Hello,

We supply tackle shops that serve river and pier anglers. Many of them fish with several rods at once, often at dusk, and can't watch every tip. We'd like a clip-on bite bell for the rod tip, about 250,000 a year.

It has to fit round tips from 2 to 5 mm in diameter. The angler puts it on and takes it off with the finger and thumb of one cold, wet hand, so opening it fully should take no more than 15 N. Once on, it must stay on against a 2 N pull across the tip. It must not turn round a wet tip under its own weight, even when the bell sticks out level to one side.

At rest the bell should stay where it points and not droop onto the line. A jerk of 2 g at the tip, from any side, should set it swinging and ringing. Anglers also want to turn the bell by hand, up to a quarter turn either way, and have it stay there.

Fine tips bend under very little, so please keep it below 12 g. It should fit a tackle-box compartment 90 mm long and 27 mm wide and deep.

It will be treated roughly. If the bell is knocked over by 60 degrees it must spring back. Somebody will also forget to open the clip and tug on the bell instead: 5 N straight out must not damage it. Nothing loose may fall out of it. It gets rained on, goes back in the box wet, and should still open and ring after two seasons.

The maker is a small sheet-metal and wire-goods shop. Assembly is bench work with hand presses and simple fixtures, and there is no soldering or welding line.

Regards

# The design

**A bell that swings but doesn't droop**

The bell has to move when the rod tip jerks, from any side, and yet hold still in between. Fixed rigidly to the clip, it would stop when the tip stops. A flat leaf spring would swing it, but only one way. A coil bends alike in every direction, so the bell goes on a coil-spring stem.

An open-wound coil fails on droop. The bell weighs about 5 g, or 0.05 N, with its centre some 40 mm beyond the supported root. That is 2 N mm, enough to hang this coil down by roughly 50 degrees. So I wind the turns against each other with 1.5 N of initial tension. They part only at 1.5 × 2.28 mm = 3.4 N mm. The stem stays straight at rest and starts to swing when the load across it reaches 3.4 / 2 = 1.7 g. That is inside the 2 g asked if it hangs or stands upright. If it lies level, its weight takes 1 g off a downward jerk, and it swings only as the tip springs back.

The stem is 0.55 mm stainless spring wire, 5.1 mm across, with about 42 turns. A cone then brings the wire in to 2.85 mm, and the last turn stands up as a loop for the bell. Leaning the stem over by 60 degrees takes about 1.4 N mm more than parting the turns, if it bends evenly. A push at the bell loads the root more, with perhaps 7 N mm. The wire there sees 32 × 7 / (π × 0.55³) ≈ 430 MPa, far below its yield.

**A bell that rings in any position**

An open bell with a clapper needs to hang mouth down, and this one may point anywhere. A closed round bell with a loose ball doesn't care. It is 22 mm across, in two drawn shells of 0.3 mm steel DC01, with a bought 6 mm steel ball inside. A 0.9 mm slot runs over the crown of the front shell and lets sound out, and water too while the crown points down. It ends in two 3.4 mm holes, so no crack starts from a sharp end. The ball is 2.6 mm larger than those holes.

Without solder, the shells need a mechanical seam. The front shell's rim folds over the rear shell's flat flange, giving three thicknesses, 0.9 mm, and 24.2 mm across. It must be closed tight, or it will buzz.

The rear shell has a raised neck with a flat top. A 1 mm steel eye stands on it, its tenon upset inside. A shoulder rivet joins the eye to the stem's loop. Simply hooking loop and eye together would let the bell flop. Here the loop is set 0.4 mm out of flat and has only 0.1 mm of room between the rivet's head and the eye, so it rubs like a spring washer. The bell's weight about the rivet is 0.05 × 14.3 = 0.7 N mm. I estimate that the loop holds 5 N mm if it is pressed flat, but only about 2.8 if it tilts, which it can.

**Holding a wet 2 mm tip**

A one-piece push-on clip is the simplest choice. But if its arms start closed, its grip grows with the tip's diameter, so 10 N on a 5 mm tip is only 4 N on a 2 mm one. It also has to be dragged off across a fragile tip. I take two jaws on a pin instead, with a preloaded torsion spring and tails to squeeze.

With the bell level and in line, the product's weight turns the clip round the tip with about 3.8 N mm. The jaws press about 5 N at 8 mm from the pin. Between flat jaws, with a wet friction of 0.2, a 2 mm tip is held by 2 × 5 × 0.2 × 1 = 2 N mm, which is not enough. A vee of 36 degrees multiplies the force on its flanks: (1 + 1/sin 18°) × 4.88 × 0.2 × 1 = 4.1 N mm. So each cheek of the fixed jaw, the carrier, has such a vee, and the moving jaw's straight edges press the rod into it. A horn behind the vee stops the rod. The vee takes tips of 2 to 3.5 mm; thicker ones lie between a tooth in front of it and the lips.

The clamp spring is 0.8 mm stainless wire, 3.8 mm mean diameter, 8.4 turns. Its rate is 190,000 × 0.8⁴ / (64 × 3.8 × 8.8) = 36 N mm per radian, counting the legs. Wound up by 76 degrees when shut and 104 when open, it gives 48 and 66 N mm. Its 3.0 mm bore lets it cant on the 1.3 mm pin, and I expect nearer 39 and 57 in practice; the grip above uses 39. At 66 N mm the wire sees 1,310 MPa, or about 1,560 with the curvature factor. That is near its limit, so I can't buy grip with more preload.

The jaws open by 28 degrees. The lips are 14 mm from the pin, so they part by 2 × 14.06 × sin 14° = 6.8 mm. When shut, the lips meet; when open, the moving jaw's tail lands on the carrier's walls.

**Making the pieces without trimming by hand**

At 250,000 a year each sheet-metal piece can have its own tool. The carrier, in 0.5 mm DC01, suits a progressive die: a folded channel with cheeks, a lip and a rib through its waist. Reliefs beside the bends let each fold form freely. Its end carries a flat tongue that the stem twists over, and the stem's end hooks through a hole in the floor. That needs no extra piece.

The moving jaw, also 0.5 mm DC01, has a skirt running round its corners, so it is formed in one stroke from a developed blank. Its pin holes are pierced afterwards, to be in line. The shells are drawn, with a 1.5 mm radius at the root of the neck. The eye is blanked. Pin and rivet are cold-headed from C10C, soft enough to pinch and roll at the bench.

Carbon steel gets 8 µm of passivated zinc. No bath reaches between close turns, which is why both springs are bare stainless, coiled in one run and stress-relieved.

**Assembly**

The eye is upset in the rear shell, the ball dropped in, and the front shell's rim folded shut. The stem is twisted onto the tongue until its end threads through the floor. The clamp spring is laid in the channel, and the moving jaw pressed down over it in a fixture, which winds it. The pin goes through lugs and coil, and its end is pinched flat. Last, the rivet joins loop and eye, and its tail is rolled over.

**Against the brief**

- Size: met. It is 80.8 mm long with the bell in line and 24.2 mm across the seam, for a compartment of 90 by 27 mm.
- Mass: met, about 10 g of the 12 allowed, before the thin coat that the jaws need.
- Tips of 2 to 5 mm: met for opening, with 6.8 mm at the lips, a little less after play.
- Opening force: met by calculation only if the thumb presses no more than 2.6 mm in from the edge of the tail, which isn't shown for a cold hand. The moving jaw's tail reaches 7 mm behind the pin, so it takes 66 / 7 = 9.4 N at the edge and 66 / (7 − 2) = 13 N 2 mm in, where a 5.5 mm tail would take 19 N. But 3 mm in it takes 66 / (7 − 3) = 16.5 N, so the tail must grow longer or get a ridge that keeps the thumb at its edge. A weaker spring would let the bell turn on thin tips.
- Pull of 2 N: to be tested. I estimate about 3 N at worst, on a 5 mm tip.
- Turning under its own weight: partly missed, otherwise to be tested. The margin is thin, 4.1 against 3.8 N mm on a wet 2 mm tip, and I expect no more margin on a 4 mm one. A jerk of little more than 1 g across the rod can turn the clip. A thin tip that isn't pushed home into the vee will slip round. The jaws' gripping edges need a soft rubber coat, with room for it in the vee and beside the moving jaw's head, which clears the cheeks by only 0.3 mm. For a tip in front of the vee the product's 0.1 N hangs 4 mm farther out, so the coat's wet friction must reach (3.8 + 0.1 × 4) / (2 × 39 / 12 × 1) = 0.65, which has to be measured.
- No droop: met by calculation with the bell in line, 2 against 3.4 N mm.
- Swing at 2 g from any side: partly missed. It is met for jerks across the stem, with the bell in line and the stem hanging or upright, if the clip doesn't turn round a wet tip first. On a level stem a downward jerk leaves only 1 g of the 1.7 needed, and a bell turned aside has a shorter lever and needs more. A jerk along the stem, at most 0.15 N, doesn't part the turns. Less initial tension would cost margin against droop. No tension lets a level stem hold at 1 g and swing at 1 g, so I ask the buyer: may the bell miss such jerks? How well it rings is to be tested.
- Quarter turn by hand: met, 111 degrees either way from straight. The hold is to be tested, as a bell turned aside on a level stem also twists the coil with 0.7 N mm.
- Knocked over by 60 degrees: missed on wet tips of every size with bare jaws, otherwise to be tested. The stem springs back by calculation, at about 430 MPa, but a knock may turn the clip round the tip or the bell on its rivet instead. At the rod, 63 mm from the bell, it asks 7 × 63 / 40 = 11 N mm of jaws that hold 4.1 bare on a 2 mm tip, hardly more on a 4 mm one and, I estimate, no more than 8 on any. On the 2 mm tip they would hold 13 in the vee at a friction of 0.65. In front of the vee they would hold only 4.2, which stays a miss. The pack can tell anglers to push thin tips home, but tooth and lips must also be reshaped so that a thin tip can't stay between them.
- Tug of 5 N: met by calculation. The stem stretches about 14 mm, at 8 × 5 × 4.55 / (π × 0.55³) ≈ 350 MPa, and its loop sees about 450. A thick tip may let go first. Sideways is worse: about 7 N across the tip of the carrier's tongue bends it.
- Nothing falls out: met, a 6 mm ball behind 3.4 mm holes.
- Two wet seasons: to be tested. The plating is thin and will wear at the jaws, and their rubber coat must stay on and keep its friction. A bell left pointing up collects rain, so the rear shell needs drain holes by its neck, which aren't in the model yet.

**Open points**

- The model that follows still has bare jaws.
- Their coat holds up its release, as does the buyer's answer on missed jerks.
- So do the tail's grip for the thumb, the gap in front of the vee and the bell's drain holes.

design.py (build123d, millimetres) builds the pieces and their assembly, and ends with product, the parts list, where each made piece names the folder of its shop programs. Its other words: bodies: what moves as one, the first standing still; joins: how the copies of a body hold; joints: a tree, each at 0 in the pose drawn; holds_by: the pair that keeps a setting, or hand, or load; rattles: tumbles in a closed room; stops: copies that meet at the end of a range; springs: their two ends; order: each copy with the way it comes from, and how far; show: about six seconds of the product at work; stands: false if it is held, hung or bolted down; mounted: what a wall, door or bench holds; set: formed after fitting; flexes: a piece that bends as the hinge; yearly: how many are made in a year; spec: the ratings, loads, sizes and flows of such a product; turn: leaves its place by turning.

FILE: design.py
"""Clip-on fishing bite bell: a jingle bell on a coil-spring stem, on a sprung rod clamp."""
from math import asin, atan2, ceil, cos, degrees, hypot, pi, radians, sin, sqrt, tan

from build123d import *


# Bell: origin in the middle of the seam, z toward the eye
BELL_R, SEAM_R = 11, 12.1  # the seam's bead is a flat fold of three thicknesses
SHELL_T = 0.3
SEAM_ROOT = 0.3  # blend from dome to flange
FLANGE_R = SEAM_R - 1.5 * SHELL_T  # edge of the rear shell, inside the fold
FOLD_LAP = 0.35
SLOT_W, SLOT_HOLE_D = 0.9, 3.4
SLOT_REACH = 56  # degrees from the crown to each end hole
SLOT_TURN = 56  # degrees from the rivet's axis to the slot
SLOT_L = 2 * BELL_R * sin(radians(SLOT_REACH))
SLOT_HOLES = [Plane(Rot(Z=SLOT_TURN) * Rot(Y=180 + side * SLOT_REACH)) for side in (1, -1)]
NECK_TOP, NECK_R, NECK_SLOPE = 12.1, 1.6, 25
NECK_ROOT, NECK_EDGE = 1.5, 0.6
BALL_D = 6

# Eye: a flat lug, whose tenon is riveted inside the bell's neck
EYE_T, EYE_R, EYE_Z, EYE_FOOT = 1, 1.9, 14.3, 2.8
TENON_W, TENON_HEAD_D, TENON_HEAD_H = 1.6, 2.4, 0.45
EYE_HOLE_L, EYE_HOLE_W = TENON_W + 0.1, EYE_T + 0.1  # slot in the neck, which the upset tenon fills

# Stem, close-wound: origin in the middle of the first close turn, z toward the bell
STEM_WIRE = 0.55
STEM_PITCH = STEM_WIRE
STEM_TENSION = 1.5  # N that press the turns together: they part at 3.4 N mm, and the bell weighs on them with 2
STEM_D, TIP_D = 5.1, 2.85
BODY_TURNS, CONE_TURNS, TIP_TURNS = 42, 7.5, 1.5
STEM_ROLL = 20  # degrees from the pin's axis to the rivet's
HOOK_STEP, HOOK_RAMP = 1.45, 80  # the first turn steps out over the carrier's floor, within so many degrees
HOOK_OVER, HOOK_UNDER = 15, 55  # degrees of the wire's end, above and below the hole that it is turned through
LOOP_BORE, LOOP_SHANK, LOOP_WRAP = 2.4, 1.1, 300  # the last turn stands up as a loop round the rivet
LOOP_RISE = 0.4  # it is set like a spring washer; drawn free, 0.3 into the rivet's head: 12 N, which hold 5 N mm
STEM_R, TIP_R, LOOP_R = (STEM_D - STEM_WIRE) / 2, (TIP_D - STEM_WIRE) / 2, (LOOP_BORE + STEM_WIRE) / 2
HOOK_START = -HOOK_UNDER - STEM_ROLL
BODY_WRAP = 360 * BODY_TURNS - HOOK_START - HOOK_UNDER - HOOK_OVER - HOOK_RAMP
LOOP_Z = (BODY_WRAP / 360 + CONE_TURNS + TIP_TURNS) * STEM_PITCH + LOOP_R + LOOP_SHANK

# Shoulder rivet: fast in the eye; the stem's loop turns on the shoulder
RIVET_HEAD_D, RIVET_HEAD_H, RIVET_EDGE = 3.8, 0.8, 0.2
SHOULDER_D, SHOULDER_L = LOOP_BORE - 0.2, STEM_WIRE + 0.1
RIVET_D, RIVET_BORE, RIVET_HOLE_D = 1.6, 1.1, 1.7  # the hollow shank swells to fill the eye's hole
RIVET_TAIL_D = 1.5 * RIVET_D  # as far as a cold-headed tail rolls without splitting
RIVET_GRIP = SHOULDER_L + EYE_T
BELL_SWING = 22  # degrees out of line: fingers can turn the bell on its rivet
AIM = [BELL_SWING + side * 111.5 for side in (-1, 1)]  # until its rear shell lies on the stem's cone

# Both jaws: origin on the pin, x toward the lips, y along the pin
JAW_T = 0.5
PIN_H, JAW_H = 3.4, 4  # from the pin's axis to the inside of the carrier and of the moving jaw
PIN_HOLE_D = 1.4
SHUT, OPENING = 16, 28  # slope of the moving jaw when shut, and its stroke, in degrees
SMALL_R = 0.3  # corners of cut edges

# Moving jaw: its head passes between the carrier's cheeks
JAW_TAIL, JAW_FRONT = 7, 13.8
JAW_NECK_W, JAW_WAIST_W, JAW_HEAD_W = 10.5, 9.6, 16.2
JAW_NECK_X, JAW_WAIST_X, JAW_SHOULDER_X = 2.6, 4.6, 6.3
JAW_EDGE_R, JAW_CORNER_R, JAW_WAIST_R = 1, 1.8, 1.8
JAW_LUG_R, LUG_SLANT, LUG_BACK = 1.9, 10, 60  # the lug's front and rear edges lean by so many degrees
JAW_ARCH, JAW_HEEL, JAW_THROAT, JAW_LIP = 1.4, 3, 0.9, 1.3  # depths of the skirt below the inside of the jaw
JAW_HEEL_X, JAW_THROAT_X = 6.2, 12.3  # between them its straight edge presses the rod into a seat

# Carrier jaw
BEND_R = 0.4
BEND_OUT = BEND_R + JAW_T
FOOT = BEND_R - PIN_H  # height at which the bends end
CARRIER_TAIL, CARRIER_W, CARRIER_HEAD_W = 10.4, 9.2, 17.8
CARRIER_WAIST_X, CARRIER_SHOULDER_X = 3.8, 5.4
WALL_END, WALL_NOSE, WALL_BACK, WALL_TAIL_H = 3.2, 1.6, 9, 2.8  # the walls stand highest under the moving jaw's tail
CARRIER_CORNER_R, CARRIER_LIP_W = 1.2, 14.4
RELIEF = 0.6  # flat beside each bend, which notches the head's corners
RIB_X, RIB_L, RIB_W, RIB_R, RIB_H = 3.5, 11, 2.1, 0.9, 1.1  # pressed down through the waist, to carry the grip
TONGUE_L, TONGUE_LEAD, TONGUE_TIP = 5, 1, 3.2
TONGUE_GRIP = 0.3  # by which its corners spread the stem's bore, twice the bore's tolerance
TONGUE_W = sqrt((STEM_D - 2 * STEM_WIRE + TONGUE_GRIP) ** 2 - JAW_T**2)
STEM_X = -CARRIER_TAIL - STEM_WIRE / 2
HOOK_HOLE, HOOK_HOLE_D = (STEM_X + HOOK_STEP, -STEM_R), 1  # for the stem's end

# Seats in the carrier's cheeks, with heights above its floor. A steep vee wedges rod tips of 2 to 3.5 mm, and a horn
# behind it stops them; rods to 5 mm lie between the tooth in front of it and the lips.
SEAT_X, SEAT_ANGLE, SEAT_R, SEAT_H = 8, 36, 0.85, 0.8
HORN_H, TOOTH_H, TOOTH_W, TOOTH_FLANK, GULLET_H = 4.6, 3.3, 0.6, 30, 1.3

# Pivot pin
PIN_D = 1.3
PIN_HEAD_D, PIN_CONE, PIN_RIM = 2.3, 0.8, 0.4
PIN_FLAT_T, PIN_FLAT_L, PIN_TAPER = 0.7, 2.3, 0.9
PIN_SEAT = JAW_NECK_W / 2 - PIN_CONE * (PIN_HOLE_D - PIN_D) / (PIN_HEAD_D - PIN_D)  # the head's cone seats in the lug
PIN_TOP, PIN_END = PIN_SEAT + PIN_CONE + PIN_RIM, -JAW_NECK_W / 2 - PIN_FLAT_L
PIN_HEAD = [(PIN_D / 2, PIN_SEAT), (PIN_HEAD_D / 2, PIN_SEAT + PIN_CONE), (PIN_HEAD_D / 2, PIN_TOP), (0, PIN_TOP)]

# Clamp spring: origin in the middle of the coil
SPRING_WIRE, SPRING_PITCH = 0.8, 0.82
SPRING_R, SPRING_TURNS = 1.9, 8
SPRING_DROP = SPRING_R - (SPRING_WIRE + PIN_D) / 2  # the coil bears on the pin
SHORT_LEG = 6.4
LONG_LEG, KINK_AT, KINK, KINK_R = 8.7, 0.8, 15, 3  # the long leg is set in toward the middle of the floor
PRELOAD = 76  # degrees that it is wound tighter than free: 48 N mm shut, 66 N mm open


def sloped(x, z, angle):
    """A point seen along the pin, turned about it so that +x dips by angle."""
    a = radians(angle)
    return x * cos(a) + z * sin(a), z * cos(a) - x * sin(a)


def leg_angle(length, height):
    """Degrees between a leg of the clamp spring and the jaw, at a height from the coil's axis, on which its tip rests."""
    outer = SPRING_R + SPRING_WIRE / 2
    return degrees(asin(height / hypot(length, outer)) - atan2(outer, length))


# Shut, the lips meet; open, the moving jaw's tail meets the carrier's walls
LIP_X, LIP_Z = sloped(JAW_FRONT, JAW_H - JAW_LIP, SHUT)
LIP_TOP = LIP_Z - 0.06  # allows for the moving lip's formed edge, which stands up to 0.1 proud
CARRIER_FRONT = LIP_X + JAW_T / 2
SIDE_PLAY = (JAW_NECK_W - CARRIER_W) / 2 - JAW_T
INSIDE_R = JAW_EDGE_R - JAW_T
WALL_TOP = sloped(-JAW_TAIL, JAW_H - INSIDE_R + sqrt(INSIDE_R**2 - (INSIDE_R - SIDE_PLAY) ** 2), SHUT - OPENING)[1]

# The moving jaw's skirt from the side, as corners with their radii: lug, arch at the waist, heel, throat
LUG_TIP = sloped(JAW_LUG_R / sin(radians(LUG_BACK + LUG_SLANT) / 2), 0, 90 - (LUG_BACK - LUG_SLANT) / 2)
SKIRT = [
    (-JAW_TAIL, LUG_TIP[1] + (JAW_TAIL + LUG_TIP[0]) / tan(radians(LUG_BACK)), JAW_CORNER_R),
    (*LUG_TIP, JAW_LUG_R),
    (LUG_TIP[0] + (JAW_H - JAW_ARCH - LUG_TIP[1]) * tan(radians(LUG_SLANT)), JAW_H - JAW_ARCH, JAW_WAIST_R),
    (JAW_WAIST_X, JAW_H - JAW_ARCH, JAW_EDGE_R),
    (JAW_HEEL_X, JAW_H - JAW_HEEL, JAW_T),
    (JAW_THROAT_X, JAW_H - JAW_THROAT, JAW_T),
    (JAW_FRONT - 1.5 * JAW_T, JAW_H - JAW_LIP, SMALL_R),
]

# Outlines of the carrier as corners with their radii: wall and cheek from the side, half of the floor from above
WALL = [
    (-CARRIER_TAIL, FOOT, 0),
    (-CARRIER_TAIL, WALL_TAIL_H - PIN_H, CARRIER_CORNER_R),
    (-WALL_BACK, WALL_TOP, CARRIER_CORNER_R),
    (WALL_NOSE, WALL_TOP, 2 * CARRIER_CORNER_R),
    (WALL_END, FOOT + SMALL_R, SMALL_R),
    (WALL_END, FOOT, 0),
]
SEAT_APEX, SEAT_SLOPE = SEAT_H + SEAT_R - SEAT_R / sin(radians(SEAT_ANGLE / 2)), tan(radians(SEAT_ANGLE / 2))
TOOTH_X = SEAT_X + (TOOTH_H - SEAT_APEX) * SEAT_SLOPE
CHEEK_END = CARRIER_FRONT - BEND_OUT - RELIEF
CHEEK = [(x, height - PIN_H, r) for x, height, r in (
    (CARRIER_SHOULDER_X, BEND_R, 0),
    (CARRIER_SHOULDER_X, HORN_H, SMALL_R),
    (SEAT_X - (HORN_H - SEAT_APEX) * SEAT_SLOPE, HORN_H, SMALL_R),
    (SEAT_X, SEAT_APEX, SEAT_R),
    (TOOTH_X, TOOTH_H, SMALL_R),
    (TOOTH_X + TOOTH_W, TOOTH_H, SMALL_R),
    (TOOTH_X + TOOTH_W + (TOOTH_H - GULLET_H) * tan(radians(TOOTH_FLANK)), GULLET_H, SEAT_R),
    (CHEEK_END, GULLET_H, SMALL_R),
    (CHEEK_END, BEND_R, 0),
)]
TONGUE = [
    (-CARRIER_TAIL - TONGUE_L, TONGUE_TIP / 2, SMALL_R),
    (-CARRIER_TAIL - TONGUE_L + TONGUE_LEAD, TONGUE_W / 2, SMALL_R),
    (-CARRIER_TAIL, TONGUE_W / 2, SMALL_R),
]
CHANNEL_Y, HEAD_Y = CARRIER_W / 2 - BEND_OUT, CARRIER_HEAD_W / 2 - BEND_OUT
SHOULDER = [(CARRIER_WAIST_X, CHANNEL_Y, 2 * SMALL_R), (CARRIER_SHOULDER_X - RELIEF, HEAD_Y, SMALL_R)]
FRONT_CORNER = (CARRIER_FRONT - BEND_OUT, HEAD_Y, SMALL_R)
FLOOR = [*TONGUE, (-CARRIER_TAIL, CHANNEL_Y, 0), *SHOULDER, FRONT_CORNER]

# Half of the eye above the neck, as corners (z, y, radius)
EYE = [(NECK_TOP, EYE_FOOT / 2, SMALL_R), (EYE_Z - EYE_R / 2, EYE_R, EYE_R), (EYE_Z + EYE_R, EYE_R, EYE_R - 0.1)]

# Formed wires: start, heading and side of the first bend, then ("feed", length), ("turn", degrees), ("bend", degrees, radius, pitch)
HALF_TURNS = round(2 * CONE_TURNS)
STEM_START = [Vector(v).rotate(Axis.Z, HOOK_START) for v in ((STEM_R, 0, -HOOK_STEP), (0, 1, 0), (-1, 0, 0))]
STEM_MOVES = [
    ("bend", HOOK_UNDER + HOOK_OVER, STEM_R, 0),
    ("bend", HOOK_RAMP, STEM_R, HOOK_STEP * 360 / HOOK_RAMP),
    ("bend", BODY_WRAP, STEM_R, STEM_PITCH),
    *[("bend", 180, STEM_R - (STEM_R - TIP_R) * (k + 0.5) / HALF_TURNS, STEM_PITCH) for k in range(HALF_TURNS)],
    ("bend", 360 * TIP_TURNS, TIP_R, STEM_PITCH),
    ("turn", 90),
    ("bend", 90, LOOP_R, 0),
    ("feed", LOOP_SHANK),
    ("bend", LOOP_WRAP, LOOP_R, LOOP_RISE * 360 / LOOP_WRAP),
]
SHORT_ANGLE = leg_angle(SHORT_LEG, JAW_H + SPRING_DROP * cos(radians(SHUT))) + SHUT
SPRING_WRAP = 360 * SPRING_TURNS + 180 - SHORT_ANGLE - leg_angle(LONG_LEG, PIN_H - SPRING_DROP)
SPRING_START = [
    Vector(v).rotate(Axis.Y, SHORT_ANGLE)
    for v in ((-SHORT_LEG, SPRING_WRAP / 360 * SPRING_PITCH / 2, SPRING_R), (1, 0, 0), (0, 0, -1))
]
SPRING_MOVES = [
    ("feed", SHORT_LEG),
    ("bend", SPRING_WRAP, SPRING_R, -SPRING_PITCH),
    ("feed", KINK_AT),
    ("turn", 90),
    ("bend", KINK, KINK_R, 0),
    ("feed", (LONG_LEG - KINK_AT - KINK_R * sin(radians(KINK))) / cos(radians(KINK))),
]


def centre_line(start, moves):
    """Straights, arcs and coils of a formed wire, one turn at most to an edge."""
    at, heading, toward = map(Vector, start)
    edges = []
    for move, size, *bend in moves:
        if move == "turn":
            toward = toward * cos(radians(size)) + heading.cross(toward) * sin(radians(size))
        elif move == "feed":
            edges.append(Edge.make_line(at, at + heading * size))
            at = at + heading * size
        else:
            radius, pitch = bend
            turns, axis = ceil(size / 360), heading.cross(toward)
            step, spans = radians(size / turns), 2 * ceil(size / turns / 45)
            for _ in range(turns):
                angles = [step * k / spans for k in range(spans + 1)]
                points = [at + (heading * sin(a) + toward * (1 - cos(a))) * radius + axis * pitch * a / (2 * pi) for a in angles]
                ahead = heading * cos(step) + toward * sin(step)
                edges.append(Edge.make_spline(points, [heading, ahead], scale=False) if pitch else Edge.make_three_point_arc(*points[::spans // 2]))
                at, heading, toward = points[-1], ahead, axis.cross(ahead)
    return Wire(edges)


def coiled(start, moves, d):
    at, heading, _ = start
    with BuildPart() as wire:
        with BuildSketch(Plane(at, z_dir=heading)):
            Circle(d / 2)
        sweep(path=centre_line(start, moves))
    return wire.part


def near(sketch, x, y):
    return sketch.vertices().sort_by_distance((x, y))[0]


def rounded(corners):
    """A face through corners (x, y, radius)."""
    with BuildSketch() as face:
        Polygon(*[c[:2] for c in corners], align=None)
        for x, y, radius in corners:
            if radius:
                fillet(near(face, x, y), radius)
    return face.sketch


def both_sides(half):
    """Half an outline, closed by its mirror image across x."""
    return [(x, -y, r) for x, y, r in half] + half[::-1]


def rear_form(inset, reach=FLANGE_R):
    """Outside (inset 0) or inside (inset SHELL_T) of the rear shell, as a solid."""
    r, top, face = BELL_R - inset, NECK_TOP - inset, SHELL_T / 2 - inset
    slope = radians(NECK_SLOPE)
    top_r = NECK_R + inset * tan(slope) - inset / cos(slope)
    with BuildPart() as form:
        with BuildSketch(Plane.XZ) as half:
            Circle(r)
            Polygon((0, 0), (top_r + top * tan(slope), 0), (top_r, top), (0, top), align=None)
            with Locations((0, face)):
                Rectangle(reach, BELL_R, align=(Align.MIN, Align.MAX))
            with Locations((0, -1)):
                Rectangle(reach, top + 2, align=Align.MIN, mode=Mode.INTERSECT)
            fillet(near(half, NECK_R, r), NECK_ROOT + inset)
            fillet(near(half, top_r, top), NECK_EDGE - inset)
            fillet(near(half, r, face), SEAM_ROOT + inset)
        revolve(axis=Axis.Z)
    return form.part


def make_rear_shell():
    with BuildPart() as shell:
        add(rear_form(0))
        add(rear_form(SHELL_T), mode=Mode.SUBTRACT)
        with BuildSketch(Plane.XY.offset(NECK_TOP)):
            Rectangle(EYE_HOLE_W, EYE_HOLE_L)
        extrude(amount=-2 * SHELL_T, mode=Mode.SUBTRACT)
    return shell.part


def front_form(inset):
    """Outside (inset 0) or inside (inset SHELL_T) of the front shell's dome and flange, as a solid."""
    r, face = BELL_R - inset, inset - 1.5 * SHELL_T
    with BuildPart() as form:
        with BuildSketch(Plane.XZ) as half:
            Circle(r)
            with Locations((0, face)):
                Rectangle(FLANGE_R, 1, align=Align.MIN)
            Rectangle(FLANGE_R, r + 1, align=(Align.MIN, Align.MAX), mode=Mode.INTERSECT)
            fillet(near(half, r, face), SEAM_ROOT + inset)
        revolve(axis=Axis.Z)
    return form.part


def slotted_dome():
    with BuildPart() as dome:
        add(front_form(0))
        add(front_form(SHELL_T), mode=Mode.SUBTRACT)
        with BuildSketch(*SLOT_HOLES):
            Circle(SLOT_HOLE_D / 2)
        extrude(amount=BELL_R + 1, mode=Mode.SUBTRACT)
        with BuildSketch():
            Rectangle(SLOT_L, SLOT_W, rotation=SLOT_TURN)
        extrude(amount=-BELL_R - 1, mode=Mode.SUBTRACT)
    return dome.part


def make_front_shell():
    with BuildPart() as shell:
        add(slotted_dome())
        # The rim is folded back over the rear shell's flange
        with BuildSketch(Plane.XZ):
            with Locations((FLANGE_R, 0)):
                Circle(1.5 * SHELL_T)
                Circle(SHELL_T / 2, mode=Mode.SUBTRACT)
                Rectangle(1, 2, align=(Align.MAX, Align.CENTER), mode=Mode.SUBTRACT)
            with Locations((FLANGE_R, SHELL_T)):
                Rectangle(FOLD_LAP, SHELL_T, align=(Align.MAX, Align.CENTER))
        revolve(axis=Axis.Z)
    return shell.part


def make_ball():
    with BuildPart() as ball:
        Sphere(BALL_D / 2)
    return ball.part


def make_eye():
    """In the bell's coordinates; the tenon is upset to a round head inside the neck."""
    with BuildPart() as eye:
        with BuildSketch(Plane.ZY):
            add(rounded(both_sides(EYE)))
            with Locations((EYE_Z, 0)):
                Circle(RIVET_HOLE_D / 2, mode=Mode.SUBTRACT)
        extrude(amount=EYE_T / 2, both=True)
        with BuildSketch(Plane.XY.offset(NECK_TOP)):
            Rectangle(EYE_HOLE_W, EYE_HOLE_L)
        extrude(amount=-SHELL_T)
        with BuildSketch(Plane.XY.offset(NECK_TOP - SHELL_T)):
            Circle(TENON_HEAD_D / 2)
        extrude(amount=-TENON_HEAD_H)
        fillet(eye.edges().group_by(Axis.Z)[0], SMALL_R)
    return eye.part


def make_rivet():
    """Origin under the head; the hollow tail is rolled over the eye."""
    down, curl = (Align.CENTER, Align.CENTER, Align.MAX), (RIVET_TAIL_D - RIVET_BORE) / 4
    with BuildPart() as rivet:
        Cylinder(RIVET_HEAD_D / 2, RIVET_HEAD_H, align=(Align.CENTER, Align.CENTER, Align.MIN))
        fillet(rivet.edges().filter_by(GeomType.CIRCLE), RIVET_EDGE)
        Cylinder(SHOULDER_D / 2, SHOULDER_L, align=down)
        Cylinder(RIVET_HOLE_D / 2, RIVET_GRIP, align=down)
        with BuildSketch(Plane.XZ), Locations((RIVET_BORE / 2 + curl, -RIVET_GRIP)):
            Circle(curl)
            Circle(curl - (RIVET_D - RIVET_BORE) / 2, mode=Mode.SUBTRACT)
            Rectangle(2 * curl, curl, align=(Align.CENTER, Align.MIN), mode=Mode.SUBTRACT)
        revolve(axis=Axis.Z)
    return rivet.part


def make_stem():
    return coiled(STEM_START, STEM_MOVES, STEM_WIRE)


def make_clamp_spring():
    return coiled(SPRING_START, SPRING_MOVES, SPRING_WIRE)


def jaw_form(inset, tail=JAW_TAIL, depth=JAW_H):
    """Outside (inset 0) or inside (inset JAW_T) of the drawn jaw with a skirt of even depth, as a solid."""
    plan = [
        (-tail - 1, JAW_NECK_W / 2, 0),
        (JAW_NECK_X, JAW_NECK_W / 2, 2 * JAW_CORNER_R),
        (JAW_WAIST_X, JAW_WAIST_W / 2, JAW_WAIST_R),
        (JAW_SHOULDER_X, JAW_HEAD_W / 2, JAW_CORNER_R),
        (JAW_FRONT, JAW_HEAD_W / 2, JAW_CORNER_R),
    ]
    with BuildPart() as form:
        with BuildSketch(Plane.XY.offset(-depth)):
            add(rounded(both_sides(plan)))
            if inset:
                offset(amount=-inset)
        extrude(amount=depth + JAW_H + JAW_T - inset)
        split(bisect_by=Plane.YZ.offset(-tail))
        fillet(form.edges().group_by(Axis.Z)[-1].sort_by(Axis.X)[1:], JAW_EDGE_R - inset)
    return form.part

def make_moving_jaw():
    front, above = JAW_FRONT + 1, JAW_H + 1
    with BuildPart() as jaw:
        add(jaw_form(0))
        add(jaw_form(JAW_T), mode=Mode.SUBTRACT)
        # The skirt's edge: lugs, cheeks and lip
        with BuildSketch(Plane.XZ):
            add(rounded([*SKIRT, (front, JAW_H - JAW_LIP, 0), (front, above, 0), (-JAW_TAIL, above, 0)]))
            Circle(PIN_HOLE_D / 2, mode=Mode.SUBTRACT)
        extrude(amount=JAW_HEAD_W, both=True, mode=Mode.INTERSECT)
    return jaw.part


def bend_section(side):
    """A quarter ring under its centre, to the left (Align.MAX) or right (Align.MIN)."""
    with BuildSketch() as section:
        Circle(BEND_OUT)
        Circle(BEND_R, mode=Mode.SUBTRACT)
        Rectangle(BEND_OUT, BEND_OUT, align=(side, Align.MAX), mode=Mode.INTERSECT)
    return section.sketch

def make_carrier_jaw():
    with BuildPart() as jaw:
        # Wall and cheek of one side, each on its bend
        for outline, width in ((WALL, CARRIER_W), (CHEEK, CARRIER_HEAD_W)):
            with BuildSketch(Plane.XZ.offset(width / 2)):
                add(rounded(outline))
            extrude(amount=-JAW_T)
            with BuildSketch(Plane.YZ.offset(outline[0][0])):
                with Locations((BEND_OUT - width / 2, FOOT)):
                    add(bend_section(Align.MAX))
            extrude(amount=outline[-1][0] - outline[0][0])
        mirror(about=Plane.XZ)
        # Floor with the tongue and the hole for the stem
        with BuildSketch(Plane.XY.offset(-PIN_H)):
            add(rounded(both_sides(FLOOR)))
            with Locations(HOOK_HOLE):
                Circle(HOOK_HOLE_D / 2, mode=Mode.SUBTRACT)
        extrude(amount=-JAW_T)
        # Rib
        for face, mode in ((-PIN_H - JAW_T, Mode.ADD), (-PIN_H, Mode.SUBTRACT)):
            for depth in (0, RIB_H):
                flare = RIB_H - depth
                with BuildSketch(Plane.XY.offset(face - depth)), Locations((RIB_X, 0)):
                    RectangleRounded(RIB_L + 2 * flare, RIB_W + 2 * flare, RIB_R + flare)
            loft(ruled=True, mode=mode)
        # Lip
        with BuildSketch(Plane.XZ):
            with Locations((CARRIER_FRONT - BEND_OUT, FOOT)):
                add(bend_section(Align.MIN))
            with Locations((CARRIER_FRONT, FOOT)):
                Rectangle(JAW_T, LIP_TOP - FOOT, align=(Align.MAX, Align.MIN))
        extrude(amount=CARRIER_LIP_W / 2, both=True)
        with BuildSketch(Plane.XZ):
            Circle(PIN_HOLE_D / 2)
        extrude(amount=CARRIER_W, both=True, mode=Mode.SUBTRACT)
    return jaw.part


def make_pivot_pin():
    """Head up; the end below the lugs is pinched flat."""
    neck = -JAW_NECK_W / 2
    with BuildPart() as pin:
        with BuildSketch(Plane.XZ):
            Polygon((0, neck), (PIN_D / 2, neck), *PIN_HEAD, align=None)
        revolve(axis=Axis.Z)
        with BuildSketch(Plane.XY.offset(neck)):
            Circle(PIN_D / 2)
        with BuildSketch(Plane.XY.offset(neck - PIN_TAPER)):
            Ellipse(PIN_D**2 / PIN_FLAT_T / 2, PIN_FLAT_T / 2)
        loft()
        extrude(pin.faces().sort_by(Axis.Z)[0], amount=PIN_FLAT_L - PIN_TAPER)
    return pin.part


SPRING_AT = Pos(Z=-SPRING_DROP)
STEM_AT = Plane((STEM_X, 0, -PIN_H - JAW_T / 2), x_dir=(0, -1, 0), z_dir=(-1, 0, 0)).location * Rot(Z=STEM_ROLL)
RIVET_AT = STEM_AT * Pos(TIP_R - STEM_WIRE / 2 + SHOULDER_L, 0, LOOP_Z)
BELL_AT = RIVET_AT * Rot(X=180 - BELL_SWING) * Pos(-SHOULDER_L - EYE_T / 2, 0, -EYE_Z)
RIVET_AXIS, BELL_AXIS = Plane(STEM_AT).x_dir, Plane(BELL_AT).z_dir
CLAMP = Pos(Z=FLANGE_R * sqrt(1 - BELL_AXIS.Z**2) + 1.5 * SHELL_T - BELL_AT.position.Z)

if __name__ == "__main__":
    assembly = Compound(children=[
        CLAMP * make_carrier_jaw(),  # Carrier jaw-1
        CLAMP * Rot(Y=SHUT) * make_moving_jaw(),  # Moving jaw-1
        CLAMP * SPRING_AT * make_clamp_spring(),  # Clamp spring-1
        CLAMP * Rot(-90, 0, 90) * make_pivot_pin(),  # Pivot pin-1
        CLAMP * STEM_AT * make_stem(),  # Stem-1
        CLAMP * RIVET_AT * Rot(Y=90) * make_rivet(),  # Rivet-1
        CLAMP * BELL_AT * make_eye(),  # Eye-1
        CLAMP * BELL_AT * make_rear_shell(),  # Rear shell-1
        CLAMP * BELL_AT * make_front_shell(),  # Front shell-1
        CLAMP * Pos(BELL_AT.position) * Pos(Z=BALL_D / 2 + SHELL_T - BELL_R) * make_ball(),  # Ball-1
    ])

FINISH = "#c9bb88 zinc steel"  # bright zinc, passivated pale yellow
WIRE_FINISH = "#c9bb88 stainless steel"  # bare, straw-coloured from stress relief
SPRING_LINE = CLAMP * SPRING_AT * centre_line(SPRING_START, SPRING_MOVES)
product = {
    "name": "Fishing bite bell",
    "yearly": 250000,
    "pieces": {
        "Carrier jaw": {"folder": "carrier_jaw", "material": "steel DC01", "finish": FINISH},
        "Moving jaw": {"folder": "moving_jaw", "material": "steel DC01", "finish": FINISH},
        "Clamp spring": {"folder": "clamp_spring", "material": "stainless spring steel 301", "finish": WIRE_FINISH},
        "Pivot pin": {"folder": "pivot_pin", "material": "cold-heading steel C10C", "finish": FINISH, "set": True},
        "Stem": {"folder": "stem", "material": "stainless spring steel 301", "finish": WIRE_FINISH},
        "Rivet": {"folder": "rivet", "material": "cold-heading steel C10C", "finish": FINISH, "set": True},
        "Eye": {"folder": "eye", "material": "steel DC01", "finish": FINISH, "set": True},
        "Rear shell": {"folder": "rear_shell", "material": "steel DC01", "finish": FINISH},
        "Front shell": {"folder": "front_shell", "material": "steel DC01", "finish": FINISH, "set": True},
        "Ball": {"bought": f"BALL {BALL_D}", "finish": "zinc steel", "rattles": True},
    },
    "bodies": {
        "clamp": ["Carrier jaw-1", "Clamp spring-1"],
        "jaw": ["Moving jaw-1", "Pivot pin-1"],
        "tip": ["Stem-1"],  # the stem's root stays with the clamp and only its loop with the bell
        "bell": ["Rear shell-1", "Front shell-1", "Ball-1", "Eye-1", "Rivet-1"],
    },
    "joins": [
        ["Stem-1", "Carrier jaw-1", "press"],  # its end is hooked through the floor; the coils are sprung over the tongue and drawn unspread
        ["Pivot pin-1", "Moving jaw-1", "stake"],  # head and flat keep the pin in, but it is free to turn in all four lugs
        ["Rivet-1", "Eye-1", "stake"],  # the rolled tail clamps the eye against the shoulder
        ["Eye-1", "Rear shell-1", "stake"],
        ["Front shell-1", "Rear shell-1", "crimp"],
    ],
    "joints": [
        {"name": "squeeze", "type": "hinge", "on": "clamp", "moves": "jaw", "at": CLAMP.position, "axis": [0, -1, 0], "range": [0, OPENING]},
        {"name": "sway", "type": "hinge", "on": "clamp", "moves": "tip", "at": (CLAMP * STEM_AT * Pos(Z=0.4 * LOOP_Z)).position, "axis": [0, 1, 0], "range": [-90, 90], "flexes": "Stem-1"},
        {"name": "aim", "type": "hinge", "on": "tip", "moves": "bell", "at": (CLAMP * RIVET_AT).position, "axis": RIVET_AXIS, "range": AIM, "holds_by": ["Stem-1", "Rivet-1"]},  # the sprung loop rubs on head and eye
    ],
    "stops": [
        *[{"joint": "squeeze", "at": end, "between": ["Moving jaw-1", "Carrier jaw-1"]} for end in (0, OPENING)],
        *[{"joint": "aim", "at": end, "between": ["Rear shell-1", "Stem-1"]} for end in AIM],
    ],
    "springs": [{"copy": "Clamp spring-1", "from": ["clamp", SPRING_LINE @ 1], "to": ["jaw", SPRING_LINE @ 0]}],
    "order": [
        {"put": ["Carrier jaw-1"]},
        # Twisting the stem on opens its coils and threads its end through the hole; twisting it back only tightens them
        {"put": ["Stem-1"], "from": [-1, 0, 0], "travel": 8, "turn": {"at": (CLAMP * STEM_AT).position, "axis": [-1, 0, 0], "angle": HOOK_UNDER + HOOK_OVER}},
        {"put": ["Clamp spring-1"], "from": [0, 0, 1], "travel": 10},
        {"put": ["Moving jaw-1"], "from": [0, 0, 1], "travel": 10},  # pressed down in a fixture, which winds the spring
        {"put": ["Pivot pin-1"], "from": [0, 1, 0], "travel": 20},
        {"group": "bell", "steps": [
            {"put": ["Rear shell-1"]},
            {"put": ["Eye-1"], "from": BELL_AXIS, "travel": 6},
            {"put": ["Ball-1"], "path": [[0, 0, 5], -25 * BELL_AXIS]},
            {"put": ["Front shell-1"], "from": -BELL_AXIS, "travel": 15},
        ]},
        {"put": ["@bell"], "from": -BELL_AXIS, "travel": 10},
        {"put": ["Rivet-1"], "from": RIVET_AXIS, "travel": 15},
    ],
    "show": [
        {"move": {"squeeze": OPENING}, "seconds": 1},
        {"move": {"squeeze": 0}, "seconds": 0.8},
        {"move": {"aim": BELL_SWING}, "seconds": 0.6},
        *[{"move": {"sway": angle}, "seconds": 0.45} for angle in (35, -30, 24, -18, 12, -8, 4, 0)],
    ],
    "stands": False,
    "mounted": ["Carrier jaw-1"],
    "spec": {
        "size": [80, 24, 24],
        "grams": 10,
        "loads": [
            {"joint": "squeeze", "newton_metres": 15 * JAW_TAIL / 1000},  # 15 N of a thumb on the tail
            {"on": "Rear shell-1", "newtons": 6.5, "way": [-1, 0, 0]},  # a tug on the bell; the clamp is squeezed to take it off
        ],
    },
}
